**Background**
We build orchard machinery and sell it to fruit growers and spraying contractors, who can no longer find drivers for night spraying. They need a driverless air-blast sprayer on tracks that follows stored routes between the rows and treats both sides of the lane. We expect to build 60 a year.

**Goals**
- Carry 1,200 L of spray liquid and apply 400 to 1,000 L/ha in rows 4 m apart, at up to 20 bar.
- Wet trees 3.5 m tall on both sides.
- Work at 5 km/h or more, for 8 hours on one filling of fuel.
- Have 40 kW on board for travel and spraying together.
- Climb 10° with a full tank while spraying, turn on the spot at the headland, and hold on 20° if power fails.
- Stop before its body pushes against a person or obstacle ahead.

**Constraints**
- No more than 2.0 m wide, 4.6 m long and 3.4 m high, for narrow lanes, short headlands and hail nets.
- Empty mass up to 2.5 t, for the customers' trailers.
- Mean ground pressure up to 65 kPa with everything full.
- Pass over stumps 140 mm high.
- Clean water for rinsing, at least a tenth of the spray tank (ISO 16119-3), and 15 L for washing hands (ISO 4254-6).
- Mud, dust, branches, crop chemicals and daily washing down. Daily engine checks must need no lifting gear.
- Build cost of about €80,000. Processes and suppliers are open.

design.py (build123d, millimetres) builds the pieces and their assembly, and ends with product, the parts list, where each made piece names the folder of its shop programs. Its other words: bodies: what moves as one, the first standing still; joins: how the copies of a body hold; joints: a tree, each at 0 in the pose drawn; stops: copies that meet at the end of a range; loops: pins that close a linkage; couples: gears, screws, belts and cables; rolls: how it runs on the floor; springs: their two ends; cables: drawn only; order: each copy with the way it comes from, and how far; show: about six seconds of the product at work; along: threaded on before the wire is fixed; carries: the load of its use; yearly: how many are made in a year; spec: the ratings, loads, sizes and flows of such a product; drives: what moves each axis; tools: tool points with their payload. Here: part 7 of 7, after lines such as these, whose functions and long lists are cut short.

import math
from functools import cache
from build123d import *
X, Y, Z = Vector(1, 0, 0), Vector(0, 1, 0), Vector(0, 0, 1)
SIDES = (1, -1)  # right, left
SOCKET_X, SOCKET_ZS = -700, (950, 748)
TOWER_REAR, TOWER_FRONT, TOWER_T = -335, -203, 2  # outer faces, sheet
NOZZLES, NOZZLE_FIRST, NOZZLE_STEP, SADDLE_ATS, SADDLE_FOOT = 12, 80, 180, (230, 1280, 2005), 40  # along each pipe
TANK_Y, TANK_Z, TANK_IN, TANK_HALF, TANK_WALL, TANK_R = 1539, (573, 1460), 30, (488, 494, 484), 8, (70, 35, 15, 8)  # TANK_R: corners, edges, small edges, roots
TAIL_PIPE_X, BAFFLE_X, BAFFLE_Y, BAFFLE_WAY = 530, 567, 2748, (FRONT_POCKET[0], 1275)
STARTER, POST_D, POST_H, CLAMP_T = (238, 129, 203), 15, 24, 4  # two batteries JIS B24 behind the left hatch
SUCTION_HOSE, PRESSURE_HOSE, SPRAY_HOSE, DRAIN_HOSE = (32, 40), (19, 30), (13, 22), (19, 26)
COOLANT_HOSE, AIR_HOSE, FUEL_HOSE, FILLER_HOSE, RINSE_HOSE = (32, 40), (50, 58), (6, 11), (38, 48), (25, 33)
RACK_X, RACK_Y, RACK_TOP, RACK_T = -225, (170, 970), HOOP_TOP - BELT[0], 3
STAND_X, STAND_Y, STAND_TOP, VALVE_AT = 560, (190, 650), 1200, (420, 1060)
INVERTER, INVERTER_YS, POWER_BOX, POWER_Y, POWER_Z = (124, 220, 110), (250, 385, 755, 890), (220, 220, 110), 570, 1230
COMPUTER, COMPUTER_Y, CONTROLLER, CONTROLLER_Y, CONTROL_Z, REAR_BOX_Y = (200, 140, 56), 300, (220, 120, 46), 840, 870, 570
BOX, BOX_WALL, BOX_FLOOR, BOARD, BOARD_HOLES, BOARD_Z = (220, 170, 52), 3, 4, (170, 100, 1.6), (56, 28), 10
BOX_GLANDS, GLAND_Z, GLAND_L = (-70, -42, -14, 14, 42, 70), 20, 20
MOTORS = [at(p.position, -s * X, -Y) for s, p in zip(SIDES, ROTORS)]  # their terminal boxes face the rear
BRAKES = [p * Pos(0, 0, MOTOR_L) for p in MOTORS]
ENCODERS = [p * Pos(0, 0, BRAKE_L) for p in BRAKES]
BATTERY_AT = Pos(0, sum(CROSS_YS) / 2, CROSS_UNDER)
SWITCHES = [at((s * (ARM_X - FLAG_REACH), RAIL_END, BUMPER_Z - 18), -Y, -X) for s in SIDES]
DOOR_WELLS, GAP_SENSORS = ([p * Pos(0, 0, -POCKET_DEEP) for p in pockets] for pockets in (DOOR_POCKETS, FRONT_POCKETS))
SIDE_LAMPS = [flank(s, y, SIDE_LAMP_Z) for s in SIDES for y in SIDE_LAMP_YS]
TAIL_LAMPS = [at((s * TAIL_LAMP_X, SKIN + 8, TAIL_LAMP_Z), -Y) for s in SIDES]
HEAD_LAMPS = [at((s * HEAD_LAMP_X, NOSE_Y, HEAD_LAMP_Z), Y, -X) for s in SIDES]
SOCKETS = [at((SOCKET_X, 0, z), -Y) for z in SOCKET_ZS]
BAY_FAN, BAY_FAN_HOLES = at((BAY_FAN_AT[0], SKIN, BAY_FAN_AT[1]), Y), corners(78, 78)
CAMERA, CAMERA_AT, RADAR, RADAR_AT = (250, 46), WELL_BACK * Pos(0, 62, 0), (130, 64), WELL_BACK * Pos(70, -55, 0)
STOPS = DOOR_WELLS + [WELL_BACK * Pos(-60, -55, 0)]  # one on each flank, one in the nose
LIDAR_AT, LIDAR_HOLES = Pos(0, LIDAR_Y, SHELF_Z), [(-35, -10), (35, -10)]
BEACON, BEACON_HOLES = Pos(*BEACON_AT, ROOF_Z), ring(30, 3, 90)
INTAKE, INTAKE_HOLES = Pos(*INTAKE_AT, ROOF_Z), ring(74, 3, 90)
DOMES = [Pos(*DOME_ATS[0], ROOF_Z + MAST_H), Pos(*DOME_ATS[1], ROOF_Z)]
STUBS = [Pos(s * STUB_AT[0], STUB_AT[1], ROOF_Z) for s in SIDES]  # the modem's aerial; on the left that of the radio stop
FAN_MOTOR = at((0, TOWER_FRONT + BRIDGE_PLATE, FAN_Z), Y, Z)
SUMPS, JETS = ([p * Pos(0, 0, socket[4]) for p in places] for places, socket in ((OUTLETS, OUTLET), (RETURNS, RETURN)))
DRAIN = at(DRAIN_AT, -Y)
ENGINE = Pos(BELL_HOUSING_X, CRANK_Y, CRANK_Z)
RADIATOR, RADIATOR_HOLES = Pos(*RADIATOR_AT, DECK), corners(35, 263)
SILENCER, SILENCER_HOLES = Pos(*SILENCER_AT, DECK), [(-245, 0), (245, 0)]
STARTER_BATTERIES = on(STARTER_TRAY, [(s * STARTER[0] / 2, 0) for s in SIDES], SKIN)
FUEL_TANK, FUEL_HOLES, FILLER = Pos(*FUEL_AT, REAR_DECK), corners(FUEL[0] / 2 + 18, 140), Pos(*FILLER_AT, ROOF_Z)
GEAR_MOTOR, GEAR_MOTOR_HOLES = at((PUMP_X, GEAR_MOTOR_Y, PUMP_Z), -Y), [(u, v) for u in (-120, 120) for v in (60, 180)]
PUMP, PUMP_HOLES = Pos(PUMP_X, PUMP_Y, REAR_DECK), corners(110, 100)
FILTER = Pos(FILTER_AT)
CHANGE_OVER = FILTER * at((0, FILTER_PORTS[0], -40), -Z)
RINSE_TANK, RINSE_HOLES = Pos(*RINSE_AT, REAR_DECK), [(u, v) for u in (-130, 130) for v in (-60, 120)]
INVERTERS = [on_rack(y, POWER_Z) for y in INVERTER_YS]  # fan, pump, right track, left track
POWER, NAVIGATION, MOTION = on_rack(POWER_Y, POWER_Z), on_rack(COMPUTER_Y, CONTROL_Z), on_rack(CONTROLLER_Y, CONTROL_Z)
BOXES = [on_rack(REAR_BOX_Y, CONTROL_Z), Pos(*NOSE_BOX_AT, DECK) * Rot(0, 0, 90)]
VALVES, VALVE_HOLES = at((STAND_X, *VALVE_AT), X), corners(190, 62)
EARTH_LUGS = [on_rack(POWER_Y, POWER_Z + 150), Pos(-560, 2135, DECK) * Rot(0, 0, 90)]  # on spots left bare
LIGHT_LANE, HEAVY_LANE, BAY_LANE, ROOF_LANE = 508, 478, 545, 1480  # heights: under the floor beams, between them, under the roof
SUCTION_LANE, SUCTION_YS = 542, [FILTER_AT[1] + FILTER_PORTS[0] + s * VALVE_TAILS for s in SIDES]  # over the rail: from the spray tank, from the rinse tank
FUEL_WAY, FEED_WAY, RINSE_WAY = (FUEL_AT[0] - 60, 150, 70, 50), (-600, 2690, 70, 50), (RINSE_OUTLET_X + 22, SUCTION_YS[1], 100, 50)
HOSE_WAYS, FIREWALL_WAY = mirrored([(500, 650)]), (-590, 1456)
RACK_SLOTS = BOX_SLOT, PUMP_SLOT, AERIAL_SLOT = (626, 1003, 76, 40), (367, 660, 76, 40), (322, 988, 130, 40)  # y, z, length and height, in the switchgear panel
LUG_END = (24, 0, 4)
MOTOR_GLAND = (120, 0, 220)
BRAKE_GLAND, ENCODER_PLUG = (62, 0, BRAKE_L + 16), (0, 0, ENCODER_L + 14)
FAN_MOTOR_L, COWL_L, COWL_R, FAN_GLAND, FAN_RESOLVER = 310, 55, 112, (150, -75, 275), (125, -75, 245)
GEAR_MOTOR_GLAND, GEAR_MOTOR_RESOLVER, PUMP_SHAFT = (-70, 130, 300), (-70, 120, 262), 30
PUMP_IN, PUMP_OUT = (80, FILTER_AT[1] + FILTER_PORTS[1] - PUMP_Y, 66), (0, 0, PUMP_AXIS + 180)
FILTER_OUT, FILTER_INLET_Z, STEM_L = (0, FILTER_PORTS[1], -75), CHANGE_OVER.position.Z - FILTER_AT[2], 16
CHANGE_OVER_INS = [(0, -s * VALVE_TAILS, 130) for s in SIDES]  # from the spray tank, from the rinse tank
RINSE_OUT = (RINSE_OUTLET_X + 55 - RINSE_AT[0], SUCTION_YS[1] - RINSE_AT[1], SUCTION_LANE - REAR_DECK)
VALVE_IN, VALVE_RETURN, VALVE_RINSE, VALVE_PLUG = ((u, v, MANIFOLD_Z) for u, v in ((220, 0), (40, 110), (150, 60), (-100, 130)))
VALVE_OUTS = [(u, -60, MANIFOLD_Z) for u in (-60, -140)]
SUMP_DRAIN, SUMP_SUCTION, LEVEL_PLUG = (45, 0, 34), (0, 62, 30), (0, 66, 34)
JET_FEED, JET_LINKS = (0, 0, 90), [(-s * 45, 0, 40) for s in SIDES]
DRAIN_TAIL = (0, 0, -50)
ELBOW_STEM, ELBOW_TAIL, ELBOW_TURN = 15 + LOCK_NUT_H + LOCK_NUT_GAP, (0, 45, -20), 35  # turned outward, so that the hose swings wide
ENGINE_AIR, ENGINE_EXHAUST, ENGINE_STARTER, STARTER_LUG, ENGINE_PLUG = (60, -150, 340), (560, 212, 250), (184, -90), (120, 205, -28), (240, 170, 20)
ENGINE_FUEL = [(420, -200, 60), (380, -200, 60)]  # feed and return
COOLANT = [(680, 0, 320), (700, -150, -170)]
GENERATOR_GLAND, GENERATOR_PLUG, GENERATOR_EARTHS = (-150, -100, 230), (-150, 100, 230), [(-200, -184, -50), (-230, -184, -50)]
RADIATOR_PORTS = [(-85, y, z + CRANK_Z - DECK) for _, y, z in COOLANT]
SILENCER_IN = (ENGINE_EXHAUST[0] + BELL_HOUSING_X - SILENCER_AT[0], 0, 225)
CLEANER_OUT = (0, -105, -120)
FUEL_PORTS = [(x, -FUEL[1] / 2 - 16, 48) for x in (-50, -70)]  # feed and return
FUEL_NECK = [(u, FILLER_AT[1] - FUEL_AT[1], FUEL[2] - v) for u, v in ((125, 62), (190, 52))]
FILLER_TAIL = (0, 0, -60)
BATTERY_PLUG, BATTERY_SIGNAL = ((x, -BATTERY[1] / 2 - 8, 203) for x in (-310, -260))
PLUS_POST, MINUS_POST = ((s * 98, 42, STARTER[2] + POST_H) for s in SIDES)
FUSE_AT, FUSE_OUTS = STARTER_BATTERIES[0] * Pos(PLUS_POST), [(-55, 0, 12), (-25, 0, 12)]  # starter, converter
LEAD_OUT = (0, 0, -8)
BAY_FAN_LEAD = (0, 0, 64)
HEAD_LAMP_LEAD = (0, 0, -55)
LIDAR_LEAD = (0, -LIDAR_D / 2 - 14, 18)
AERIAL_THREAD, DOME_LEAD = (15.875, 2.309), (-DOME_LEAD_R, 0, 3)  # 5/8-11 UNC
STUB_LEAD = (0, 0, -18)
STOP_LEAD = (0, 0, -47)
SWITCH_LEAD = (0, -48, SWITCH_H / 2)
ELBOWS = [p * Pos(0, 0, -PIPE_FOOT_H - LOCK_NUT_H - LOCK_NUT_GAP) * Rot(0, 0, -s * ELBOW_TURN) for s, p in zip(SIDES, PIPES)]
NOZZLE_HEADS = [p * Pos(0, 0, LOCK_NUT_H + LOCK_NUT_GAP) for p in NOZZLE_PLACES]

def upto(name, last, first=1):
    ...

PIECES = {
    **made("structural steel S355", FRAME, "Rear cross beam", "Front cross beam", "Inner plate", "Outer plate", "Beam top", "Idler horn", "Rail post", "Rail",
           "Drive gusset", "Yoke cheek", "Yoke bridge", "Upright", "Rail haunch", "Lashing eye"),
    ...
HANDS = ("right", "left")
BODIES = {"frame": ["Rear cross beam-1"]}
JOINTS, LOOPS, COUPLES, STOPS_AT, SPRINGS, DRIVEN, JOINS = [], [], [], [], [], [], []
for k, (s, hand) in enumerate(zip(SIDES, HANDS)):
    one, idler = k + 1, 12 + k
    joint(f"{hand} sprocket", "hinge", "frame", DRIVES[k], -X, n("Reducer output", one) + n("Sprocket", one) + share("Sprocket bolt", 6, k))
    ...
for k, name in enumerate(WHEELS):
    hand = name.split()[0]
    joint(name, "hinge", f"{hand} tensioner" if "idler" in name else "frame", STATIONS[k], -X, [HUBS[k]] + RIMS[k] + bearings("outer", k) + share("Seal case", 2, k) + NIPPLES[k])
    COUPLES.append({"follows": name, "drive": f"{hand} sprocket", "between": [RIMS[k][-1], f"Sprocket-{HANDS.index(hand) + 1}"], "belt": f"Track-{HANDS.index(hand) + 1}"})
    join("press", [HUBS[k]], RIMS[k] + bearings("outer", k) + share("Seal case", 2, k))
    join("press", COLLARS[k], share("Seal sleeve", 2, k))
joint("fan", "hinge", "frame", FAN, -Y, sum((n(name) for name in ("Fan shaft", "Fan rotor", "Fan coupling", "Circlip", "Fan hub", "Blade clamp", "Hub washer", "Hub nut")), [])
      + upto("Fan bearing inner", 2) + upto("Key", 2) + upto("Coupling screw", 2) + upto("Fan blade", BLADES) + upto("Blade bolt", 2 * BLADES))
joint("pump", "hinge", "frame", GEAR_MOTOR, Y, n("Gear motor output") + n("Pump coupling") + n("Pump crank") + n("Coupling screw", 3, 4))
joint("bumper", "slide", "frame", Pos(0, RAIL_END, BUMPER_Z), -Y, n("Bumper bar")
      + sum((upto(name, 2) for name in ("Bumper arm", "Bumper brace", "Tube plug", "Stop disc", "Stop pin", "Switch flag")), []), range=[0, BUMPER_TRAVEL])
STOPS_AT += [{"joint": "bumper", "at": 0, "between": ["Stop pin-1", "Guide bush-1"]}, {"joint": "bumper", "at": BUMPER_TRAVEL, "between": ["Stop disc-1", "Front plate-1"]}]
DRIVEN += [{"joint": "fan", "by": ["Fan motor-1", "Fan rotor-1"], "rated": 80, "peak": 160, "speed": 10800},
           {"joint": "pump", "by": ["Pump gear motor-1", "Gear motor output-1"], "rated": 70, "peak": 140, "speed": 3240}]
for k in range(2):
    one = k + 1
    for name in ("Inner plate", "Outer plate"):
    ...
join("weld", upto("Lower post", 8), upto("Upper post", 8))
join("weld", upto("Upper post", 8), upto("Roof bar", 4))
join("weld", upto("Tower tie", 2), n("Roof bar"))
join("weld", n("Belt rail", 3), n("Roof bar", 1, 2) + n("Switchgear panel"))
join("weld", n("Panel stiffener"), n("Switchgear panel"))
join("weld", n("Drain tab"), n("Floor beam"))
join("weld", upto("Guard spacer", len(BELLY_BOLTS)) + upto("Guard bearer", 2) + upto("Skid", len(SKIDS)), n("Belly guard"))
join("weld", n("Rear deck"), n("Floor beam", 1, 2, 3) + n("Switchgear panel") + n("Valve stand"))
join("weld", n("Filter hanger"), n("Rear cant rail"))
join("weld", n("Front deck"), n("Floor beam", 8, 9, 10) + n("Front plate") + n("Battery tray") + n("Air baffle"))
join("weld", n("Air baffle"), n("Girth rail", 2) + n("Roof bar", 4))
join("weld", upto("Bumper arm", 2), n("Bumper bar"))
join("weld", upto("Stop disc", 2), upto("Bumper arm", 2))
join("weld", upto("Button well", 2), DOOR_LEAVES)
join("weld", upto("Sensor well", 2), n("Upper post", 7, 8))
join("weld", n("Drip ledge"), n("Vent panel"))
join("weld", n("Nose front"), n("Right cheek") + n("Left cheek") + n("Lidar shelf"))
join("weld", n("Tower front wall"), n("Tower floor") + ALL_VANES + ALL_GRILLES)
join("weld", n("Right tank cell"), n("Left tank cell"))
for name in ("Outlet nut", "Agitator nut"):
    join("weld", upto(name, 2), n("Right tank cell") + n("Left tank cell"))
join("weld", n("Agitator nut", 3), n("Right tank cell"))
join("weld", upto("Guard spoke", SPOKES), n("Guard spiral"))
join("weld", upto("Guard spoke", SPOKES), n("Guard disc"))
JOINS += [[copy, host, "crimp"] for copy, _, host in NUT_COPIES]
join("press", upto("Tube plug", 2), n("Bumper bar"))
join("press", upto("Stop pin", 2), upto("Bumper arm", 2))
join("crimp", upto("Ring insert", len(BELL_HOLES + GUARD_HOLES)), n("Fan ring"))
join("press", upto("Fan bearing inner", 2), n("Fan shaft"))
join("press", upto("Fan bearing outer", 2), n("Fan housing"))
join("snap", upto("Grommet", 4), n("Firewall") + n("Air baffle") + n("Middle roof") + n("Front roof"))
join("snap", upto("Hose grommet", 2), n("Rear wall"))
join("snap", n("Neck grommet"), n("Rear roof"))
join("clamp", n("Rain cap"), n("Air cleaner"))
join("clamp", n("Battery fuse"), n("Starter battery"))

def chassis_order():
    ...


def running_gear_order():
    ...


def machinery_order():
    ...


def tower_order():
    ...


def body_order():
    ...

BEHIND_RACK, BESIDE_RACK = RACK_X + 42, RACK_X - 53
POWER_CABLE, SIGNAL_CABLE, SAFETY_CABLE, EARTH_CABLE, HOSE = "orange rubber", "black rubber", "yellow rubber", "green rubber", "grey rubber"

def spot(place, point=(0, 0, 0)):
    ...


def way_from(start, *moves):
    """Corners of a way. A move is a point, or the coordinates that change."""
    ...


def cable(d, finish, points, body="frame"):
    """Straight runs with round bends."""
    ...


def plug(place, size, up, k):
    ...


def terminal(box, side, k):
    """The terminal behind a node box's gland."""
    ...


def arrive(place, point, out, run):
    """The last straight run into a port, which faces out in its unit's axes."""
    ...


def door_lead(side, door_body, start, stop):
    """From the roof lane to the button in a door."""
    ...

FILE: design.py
def power_cables():
    cables = []
    for inverter, k, z in zip(INVERTERS, (2, 3, 0, 1), (1445, 1415, 1415, 1445)):
        end = plug(inverter, INVERTER, True, 0)
        cables.append(cable(13, POWER_CABLE, way_from(plug(POWER, POWER_BOX, True, k), dict(z=z), dict(y=end.Y), end)))
    battery, generator = spot(BATTERY_AT, BATTERY_PLUG), spot(ENGINE, GENERATOR_GLAND)
    cables += [cable(20, POWER_CABLE, way_from(plug(POWER, POWER_BOX, False, 2), dict(z=458), dict(y=1020), dict(y=1100, z=battery.Z), battery)),
               cable(20, POWER_CABLE, way_from(plug(POWER, POWER_BOX, False, 0), dict(z=502), dict(y=2165), dict(z=800), dict(x=generator.X, z=generator.Z), generator))]
    for d, finish, k, port, z in ((16, POWER_CABLE, 2, FAN_GLAND, 1030), (7, SIGNAL_CABLE, 1, FAN_RESOLVER, 1000)):
        run_in, end = arrive(FAN_MOTOR, port, -Y, 125)
        cables.append(cable(d, finish, way_from(plug(INVERTERS[0], INVERTER, False, k), dict(z=z), dict(y=end.Y), run_in, end)))
    for d, finish, k, port, lane, x in ((12, POWER_CABLE, 2, GEAR_MOTOR_GLAND, -196, 130), (7, SIGNAL_CABLE, 1, GEAR_MOTOR_RESOLVER, -176, 170)):
        end = spot(GEAR_MOTOR, port)
        cables.append(cable(d, finish, way_from(plug(INVERTERS[1], INVERTER, False, k), dict(z=PUMP_SLOT[1]), dict(x=lane), dict(y=187 + 22 * (d < 12)), dict(x=x), dict(y=end.Y, z=end.Z), end)))
    for k, s in enumerate(SIDES):
        down = lambda x, end: (dict(x=x), dict(y=1780), dict(y=1940, z=end.Z), dict(y=end.Y), end)
        under_deck, motor = (dict(z=555), dict(x=-140, z=HEAVY_LANE)), spot(MOTORS[k], MOTOR_GLAND)
        cables += [cable(16, POWER_CABLE, way_from(plug(INVERTERS[2 + k], INVERTER, False, 2 - k), *under_deck[:2 - k],
                                                   dict(x=s * 135, z=HEAVY_LANE), dict(y=1780), dict(y=motor.Y, z=motor.Z), motor)),
                   cable(7, SIGNAL_CABLE, way_from(plug(INVERTERS[2 + k], INVERTER, False, 1 + k), *under_deck, *down(s * 25, spot(ENCODERS[k], ENCODER_PLUG)))),
                   cable(6, SIGNAL_CABLE, way_from(plug(MOTION, CONTROLLER, False, 3 - k), dict(z=HEAVY_LANE + 14), *down(s * 60, spot(BRAKES[k], BRAKE_GLAND))))]
    return cables


def low_voltage_cables():
    front, rear = STARTER_BATTERIES
    starter, fan, (main, feed) = spot(ENGINE, STARTER_LUG), spot(BAY_FAN, BAY_FAN_LEAD), (spot(FUSE_AT, out) for out in FUSE_OUTS)
    beside = lambda battery, post, way: spot(battery, post) - Z * 8 + way * POST_D / 2
    rack_lug, deck_lug = (spot(p, LUG_END) for p in EARTH_LUGS)
    return [cable(14, "red rubber", way_from(main, dict(z=960), dict(x=starter.X, y=starter.Y), starter)),
            cable(14, SIGNAL_CABLE, [beside(front, MINUS_POST, -Y), beside(rear, PLUS_POST, Y)]),
            cable(14, SIGNAL_CABLE, way_from(beside(rear, MINUS_POST, X), dict(x=-620), *arrive(ENGINE, GENERATOR_EARTHS[0], -Y, 90))),
            cable(7, EARTH_CABLE, way_from(spot(ENGINE, GENERATOR_EARTHS[1]), dict(y=2178), dict(x=deck_lug.X, y=2200, z=700), dict(z=deck_lug.Z), deck_lug)),
            cable(7, EARTH_CABLE, way_from(rack_lug, dict(y=510), dict(x=RACK_X - 25, z=POWER_Z + POWER_BOX[1] / 2))),
            cable(10, "red rubber", way_from(plug(POWER, POWER_BOX, False, 1), dict(z=481), dict(y=1950), dict(x=-250, y=2100), dict(y=2440), dict(y=2510, z=BAY_LANE), dict(y=FEED_WAY[1]), dict(x=FEED_WAY[0]),
                                             dict(z=880), dict(x=feed.X, y=feed.Y), feed)),
            cable(8, SIGNAL_CABLE, way_from(plug(POWER, POWER_BOX, False, 3), dict(z=1000), *arrive(BOXES[0], (BOX_GLANDS[4], BOARD[1] / 2, GLAND_Z), Y, 80))),
            cable(6, SIGNAL_CABLE, way_from(plug(POWER, POWER_BOX, True, 4), dict(z=1400), dict(x=-360), dict(y=100), dict(z=fan.Z), dict(x=fan.X), fan))]


def control_cables():
    cables, top = [], lambda k: plug(MOTION, CONTROLLER, True, k)
    for start, z, k in ((plug(POWER, POWER_BOX, False, 4), 1030, 4), (plug(INVERTERS[1], INVERTER, False, 0), 1048, 3), (plug(INVERTERS[0], INVERTER, False, 0), 1066, 2)):
        cables.append(cable(6, SIGNAL_CABLE, way_from(start, dict(z=z), dict(x=top(k).X), dict(y=top(k).Y), top(k))))
    for inverter, k in zip(INVERTERS[2:], (1, 0)):
        cables.append(cable(6, SIGNAL_CABLE, way_from(plug(inverter, INVERTER, False, 0), dict(z=1072), dict(x=top(k).X, y=top(k).Y), top(k))))
    bus, computer, battery = terminal(0, -1, 0), plug(NAVIGATION, COMPUTER, False, 0), spot(BATTERY_AT, BATTERY_SIGNAL)
    cables += [cable(7, SIGNAL_CABLE, way_from(plug(MOTION, CONTROLLER, False, 5), dict(z=730), dict(x=bus.X, y=bus.Y), bus)),
               cable(6, SIGNAL_CABLE, way_from(plug(MOTION, CONTROLLER, False, 1), dict(z=760), dict(x=BESIDE_RACK, z=690), dict(y=computer.Y), dict(x=computer.X, z=750), computer)),
               cable(6, SIGNAL_CABLE, way_from(plug(MOTION, CONTROLLER, False, 4), dict(z=660), dict(x=battery.X, y=690, z=600), dict(z=battery.Z + 12), dict(y=1100), dict(y=1130, z=battery.Z), battery))]
    to_doors = (way_from(top(5), dict(z=985), dict(x=-294), dict(y=612), dict(x=-245, z=BOX_SLOT[1]), dict(x=BEHIND_RACK)),
                way_from(plug(MOTION, CONTROLLER, False, 0), dict(z=720), dict(x=-420)))
    cables += [door_lead(s, f"{hand} door", start, stop) for s, hand, start, stop in zip(SIDES, HANDS, to_doors, STOPS)]
    trunk, valves = terminal(1, 1, 4), spot(VALVES, VALVE_PLUG)
    cables += [cable(10, SIGNAL_CABLE, way_from(terminal(0, -1, 1), dict(z=LIGHT_LANE), dict(x=-90), dict(y=trunk.Y), dict(x=-215), dict(z=trunk.Z), trunk)),
               cable(7, SIGNAL_CABLE, way_from(terminal(0, 1, 0), dict(z=BOX_SLOT[1]), dict(x=BEHIND_RACK + 5), dict(z=1472), dict(x=valves.X), dict(y=valves.Y), valves))]
    for socket, up, z in zip(SOCKETS, (True, False), (985, SOCKET_ZS[1])):
        cables.append(cable(6, SIGNAL_CABLE, way_from(plug(NAVIGATION, COMPUTER, up, 3), dict(z=z), dict(y=155), *arrive(socket, LEAD_OUT, -Z, 147))))
    aerial = lambda k, z: way_from(plug(NAVIGATION, COMPUTER, True, k), dict(z=AERIAL_SLOT[1]), dict(x=BEHIND_RACK), dict(z=z))
    (modem, radio), near, far = (spot(p, STUB_LEAD) for p in STUBS), spot(DOMES[0], DOME_LEAD), spot(DOMES[1], DOME_LEAD)
    onto_tank, (wall_x, wall_z) = (dict(y=1042), dict(y=1075, z=ROOF_LANE)), FIREWALL_WAY
    for start, moves in ((aerial(2, 1445), (dict(x=modem.X), dict(y=modem.Y), modem)), (aerial(0, 1430), (dict(x=near.X), dict(y=900), dict(y=960, z=wall_z), *onto_tank, dict(y=near.Y), near)),
                         (aerial(1, 1415), (dict(x=250), dict(y=1000), dict(x=wall_x, z=wall_z), *onto_tank, dict(y=1990), dict(y=2026, z=wall_z), dict(y=2130), dict(x=far.X), dict(y=far.Y), far))):
        cables.append(cable(5, SIGNAL_CABLE, start[:-1] + way_from(start[-1], *moves)))
    cables.append(cable(5, SIGNAL_CABLE, way_from(top(6), dict(z=972), dict(x=-350, y=822), dict(z=1380), dict(x=radio.X, y=radio.Y, z=1430), radio)))
    for k, x, y, place, lead, out in ((1, 100, 2803, LIDAR_AT, LIDAR_LEAD, -Y), (2, 122, 2825, CAMERA_AT, LEAD_OUT, -Z)):
        run_in, end = arrive(place, lead, out, 50)
        cables.append(cable(7, SIGNAL_CABLE, way_from(plug(NAVIGATION, COMPUTER, False, k), dict(z=LIGHT_LANE), dict(x=x), dict(y=y), dict(z=end.Z), run_in, end)))
    return cables


def safety_cables():
    """Bumper, radar and nose button each have a cable of their own to the motion controller, which carries nothing else."""
    (right, left), radar, stop = (spot(p, SWITCH_LEAD) for p in SWITCHES), spot(RADAR_AT, LEAD_OUT) - Z * 3, spot(STOPS[2], STOP_LEAD)
    forward = lambda k, lane, x: way_from(plug(MOTION, CONTROLLER, False, k), dict(z=552), dict(x=lane - 45), dict(x=lane, z=LIGHT_LANE), dict(y=2500), dict(x=x, y=2680))
    onward = ((6, -130, left.X - 3, (dict(y=left.Y), left - X * 3)),
              (7, -118, -224, (dict(y=2797), dict(z=radar.Z - 30), dict(x=radar.X, y=2830, z=radar.Z), radar)),
              (8, -106, -204, (dict(y=2797), dict(z=860), dict(x=stop.X, z=stop.Z), stop)))
    cables = [cable(5, SAFETY_CABLE, way_from(left + X * 3, dict(z=520), dict(x=right.X), right))]
    for k, lane, x, moves in onward:
        start = forward(k, lane, x)
        cables.append(cable(5, SAFETY_CABLE, start[:-1] + way_from(start[-1], *moves)))
    return cables


def node_cables():
    right, left = (spot(p, LEAD_OUT) for p in TAIL_LAMPS)
    cables = [cable(5, SIGNAL_CABLE, way_from(terminal(0, -1, 4), dict(z=715), dict(y=440), dict(z=BAY_LANE), dict(x=right.X + 3), dict(y=110), dict(z=right.Z), right + X * 3)),
              cable(5, SIGNAL_CABLE, way_from(right - X * 3, dict(y=75), dict(z=BAY_LANE), dict(x=left.X), dict(z=left.Z), left))]
    for k, (s, hand) in enumerate(zip(SIDES, HANDS)):
        first, second = (spot(p, (0, 0, -6.5)) for p in SIDE_LAMPS[2 * k:2 * k + 2])
        cables += [cable(4, SIGNAL_CABLE, way_from(terminal(0, -1, 2 + k), dict(z=LIGHT_LANE), dict(x=-60 + 30 * k), dict(y=1035 - 20 * k), dict(z=BAY_LANE + 12 * k), dict(x=s * 700),
                                                   dict(z=700), dict(x=s * 799, y=1065), dict(y=1170), dict(x=first.X, y=1240, z=first.Z), first - Y * 6)),
                   cable(4, SIGNAL_CABLE, way_from(first + Y * 6, first + Y * 30, first + Y * 80 + Z * 22, second - Y * 80 + Z * 22, second - Y * 30, second - Y * 6))]
        run_in, sensor = arrive(GAP_SENSORS[k], LEAD_OUT, -Z, 40)
        head_lamp = spot(HEAD_LAMPS[k], HEAD_LAMP_LEAD)
        past_silencer = (dict(y=2942), dict(x=head_lamp.X)) * (s > 0)
        across_bay = dict(y=BAFFLE_WAY[0]) if s > 0 else dict(x=run_in.X)
        cables += [cable(5, SIGNAL_CABLE, way_from(terminal(1, -s, 2 - k), dict(x=(80, -215)[k]), dict(z=run_in.Z), across_bay, run_in, sensor)),
                   cable(6, SIGNAL_CABLE, way_from(terminal(1, -s, 3 - k), dict(x=(150, head_lamp.X)[k]), dict(z=head_lamp.Z), *past_silencer, head_lamp))]
    run_in, engine = arrive(ENGINE, ENGINE_PLUG, Y, 130)
    beacon, radar, level, generator = spot(BEACON, LEAD_OUT), spot(RADAR_AT, LEAD_OUT), spot(SUMPS[1], LEVEL_PLUG), spot(ENGINE, GENERATOR_PLUG)
    cables += [cable(6, SIGNAL_CABLE, way_from(terminal(1, -1, 1), dict(x=100), dict(z=780), dict(y=2670), dict(x=generator.X), dict(z=generator.Z), generator)),
               cable(5, SIGNAL_CABLE, way_from(terminal(0, 1, 2), dict(z=1000), dict(x=-370), dict(z=680), dict(x=-282, y=595, z=620), dict(z=440), dict(y=980), dict(x=level.X, y=1060, z=level.Z), level))]
    return cables + [cable(7, SIGNAL_CABLE, way_from(terminal(1, 1, 0), dict(x=-200), dict(z=700), dict(x=engine.X), run_in, engine)),
                     cable(5, SIGNAL_CABLE, way_from(terminal(1, -1, 4), dict(x=72), dict(z=1450), dict(x=beacon.X), dict(y=beacon.Y), beacon)),
                     cable(6, SIGNAL_CABLE, way_from(terminal(1, -1, 0), dict(x=80), dict(z=radar.Z + 3), dict(x=radar.X), radar + Z * 3))]


def hoses():
    air, exhaust, jet, neck = spot(ENGINE, ENGINE_AIR), spot(SILENCER, SILENCER_IN), spot(JETS[0], JET_FEED), [spot(FUEL_TANK, p) for p in FUEL_NECK]
    suction, drain, filler = spot(SUMPS[0], SUMP_SUCTION), spot(DRAIN, DRAIN_TAIL), spot(FILLER, FILLER_TAIL)
    (spray_in, rinse_in), pump_in = (spot(CHANGE_OVER, end) for end in CHANGE_OVER_INS), spot(PUMP, PUMP_IN)
    lines = [cable(SUCTION_HOSE[1], HOSE, way_from(suction, dict(y=935), dict(y=spray_in.Y, z=SUCTION_LANE), dict(x=spray_in.X), spray_in)),
             cable(RINSE_HOSE[1], HOSE, way_from(spot(RINSE_TANK, RINSE_OUT), dict(x=rinse_in.X), rinse_in)),
             cable(SUCTION_HOSE[1], HOSE, way_from(spot(FILTER, FILTER_OUT), dict(z=pump_in.Z), pump_in)),
             cable(DRAIN_HOSE[1], HOSE, way_from(spot(SUMPS[0], SUMP_DRAIN), dict(x=335), dict(y=1000), dict(y=330, z=drain.Z), dict(x=drain.X, y=190), drain)),
             cable(SPRAY_HOSE[1], HOSE, way_from(spot(VALVES, VALVE_RINSE), dict(y=740), *arrive(JETS[2], JET_FEED, Z, 110))),
             cable(PRESSURE_HOSE[1], HOSE, way_from(spot(PUMP, PUMP_OUT), dict(z=VALVE_AT[1]), dict(x=spot(VALVES, VALVE_IN).X, y=765), spot(VALVES, VALVE_IN))),
             cable(PRESSURE_HOSE[1], HOSE, way_from(spot(VALVES, VALVE_RETURN), dict(z=1290), dict(y=840), dict(z=jet.Z), jet)),
             cable(PRESSURE_HOSE[1], HOSE, [spot(p, end) for p, end in zip(JETS, JET_LINKS)]),
             cable(FILLER_HOSE[1], SIGNAL_CABLE, [neck[1], neck[1] + (neck[1] - neck[0]) * (filler.X - neck[1].X) / (neck[1].X - neck[0].X), filler]),
             cable(AIR_HOSE[1], SIGNAL_CABLE, way_from(spot(INTAKE, CLEANER_OUT), dict(y=air.Y), air)),
             cable(50, "stainless steel", way_from(spot(ENGINE, ENGINE_EXHAUST), dict(y=exhaust.Y), exhaust))]
    for port, inlet, gap in zip(FUEL_PORTS, ENGINE_FUEL, (0, 18)):  # the return runs beside the feed
        pump = spot(ENGINE, inlet)
        lines.append(cable(FUEL_HOSE[1], SIGNAL_CABLE, way_from(spot(FUEL_TANK, port), dict(y=FUEL_WAY[1]), dict(z=514 + gap), dict(x=-342), dict(y=380, z=474 + gap), dict(y=2144 - gap),
                                                                dict(z=662 + gap), dict(x=pump.X), dict(z=pump.Z), pump)))
    lines += [cable(COOLANT_HOSE[1], SIGNAL_CABLE, [spot(ENGINE, a), spot(RADIATOR, b)]) for a, b in zip(COOLANT, RADIATOR_PORTS)]
    (x, z), _ = HOSE_WAYS
    inside = ((dict(z=z), dict(y=150), dict(x=x, y=55)), (dict(z=z - 45), dict(y=60), dict(x=100), dict(x=-250, y=90, z=z), dict(x=-x)))
    for port, elbow, moves in zip(VALVE_OUTS[::-1], ELBOWS, inside):
        lines.append(cable(SPRAY_HOSE[1], HOSE, way_from(spot(VALVES, port), *moves, dict(y=-70), *arrive(elbow, ELBOW_TAIL, Y, 200))))
    return lines


# Rails
#   300 V: generator (40 kW, 120 A) and traction battery (307 V, 150 A for 30 s), each on 2 x 35 mm2 to the power module, which has the
#          isolator, fuses and two contactors; from there 2 x 10 mm2 to each inverter. Neither pole is tied to the frame, and the power module
#          watches the insulation. Each cable's shield bonds the case at its end to the power module's, and that has a lead to the frame.
#          The battery reports its limits over CAN, and has contactors of its own, so its lead is dead when the machine is off. The motion
#          controller sets the generator's active rectifier so that the charge stays under 24 A and ends at 80 %, which leaves room for braking.
#   24 V:  converter in the power module, 40 A, with two 12 V batteries in series as buffer. On their plus post sit a fuse of 300 A for the
#          starter (50 mm2) and one of 60 A for the converter (16 mm2). Minus goes to the engine set (50 mm2), from there to the deck, and
#          from the switchgear panel to the converter (16 mm2). Fused in the power module: 2 x 1.5 mm2 to the rear node (15 A), which passes
#          it on with CAN in the trunk to the nose node; the bay fan (5 A); the motion controller (10 A), which supplies the brakes, the
#          bumper switches and the navigation computer.
#   5 V:   made on each node board for its controller, and in each inverter for its encoder or resolver.
# Motors: each has its own inverter (60 A, 120 peak). Tracks 28 A, 70 peak, and fan 42 A, 84 peak, on 4 x 10 mm2 shielded; pump 12 A, 24 peak,
#   on 4 x 2.5 mm2. Encoders, resolvers and thermistors return to the inverter on a shielded cable of their own.
# Brakes: 24 V, 2.1 A each, on 2 x 1 mm2 from two safety outputs of the motion controller.
# Stop: each of the three buttons, the pair of bumper switches and the radar has a two-channel input of its own on the motion controller, and a
#   cable of its own that passes no node. Each channel carries its own test pulses, so a short between channels or to 24 V stops the machine.
#   A button or the radio stop, whose receiver has its own aerial, takes the torque off all four inverters, opens the contactors, lets the
#   brakes close, shuts the valves and stops the engine.
#   The bumper or the radar's protective field stops tracks and spraying the same way, but leaves engine and contactors on, and then bars only
#   forward travel: while the remote control's release key is held, the machine backs off at 1 km/h.
#   Speed: with radar or lidar out of order the machine stands. 6 km/h is allowed only while both see 4 m of the way clear. Otherwise the motion controller holds the
#   machine to 2 km/h, watched by both encoders, from which the bumper alone stops it before the nose touches.
# Rear node: valve block (supply and CAN), two tail lamps, two pairs of side lamps, the tank's level transmitter.
# Nose node: engine control unit, generator and radar (supply and CAN), two head lamps, beacon, the two gap sensors.
# Rinsing: the change-over valve gives the pump clean water, the rinsing valve sends it to the nozzle in the tank, and the section valves
#   send it through both spray pipes, each of which drains by the cock at its foot.
# Navigation computer: lidar and camera (Ethernet with supply), two satellite aerials, modem aerial, two service sockets.
CABLES = power_cables() + low_voltage_cables() + control_cables() + safety_cables() + node_cables() + hoses()


product = {
    "name": "Autonomous tracked orchard sprayer",
    "yearly": 60,
    "pieces": PIECES,
    "bodies": BODIES,
    "joins": JOINS,
    "joints": JOINTS,
    "stops": STOPS_AT,
    "loops": LOOPS,
    "couples": COUPLES,
    "springs": SPRINGS,
    "drives": DRIVEN,
    "rolls": {"along": list(Y), "wheels": [["right roller 3", "Roller wheel-5"], ["left roller 3", "Roller wheel-15"]], "driven_by": "right roller 3"},
    "cables": CABLES,
    "tools": [{"on": "Right tank cell-1", "at": [0, TANK_Y, 1000], "payload_kg": 1200}],
    "carries": [{"on": upto("Tank cradle", 2), "newtons": 12000}],
    "order": chassis_order() + running_gear_order() + machinery_order() + tower_order() + body_order(),
    "show": [{"move": {"fan": 720, "pump": 360}, "seconds": 1},
             {"move": {"right sprocket": 900, "left sprocket": 900, "fan": 3240, "pump": 1260}, "seconds": 3, "steady": True},
             {"move": {"fan": 3960, "pump": 1440, "right latch": 90}, "seconds": 0.7},
             {"move": {"right door": 100}, "seconds": 1.3}],
    "spec": {"grams": 1950000,
             "volts": 300, "watts": 40000, "run_hours": 8,
             "mates": [["Pipe foot-1", "G1/2"]],
             "flows": [{"of": "water", "bar": 20, "in": list(spot(ELBOWS[k], Vector(ELBOW_TAIL) - Y * 3)), "out": list(spot(NOZZLE_HEADS[(k + 1) * NOZZLES - 1], (0, 0, 30))),
                        "bore": 6} for k in range(2)],
             "loads": [{"joint": "right sprocket", "newton_metres": 710}, {"joint": "fan", "newton_metres": 80},
                       {"on": "Tower rear wall-1", "newtons": 300, "way": list(Y), "at": [0, TOWER_REAR, 2400]},  # wind and branches
                       {"in": "Spray pipe-1", "bar": 20}]},
}
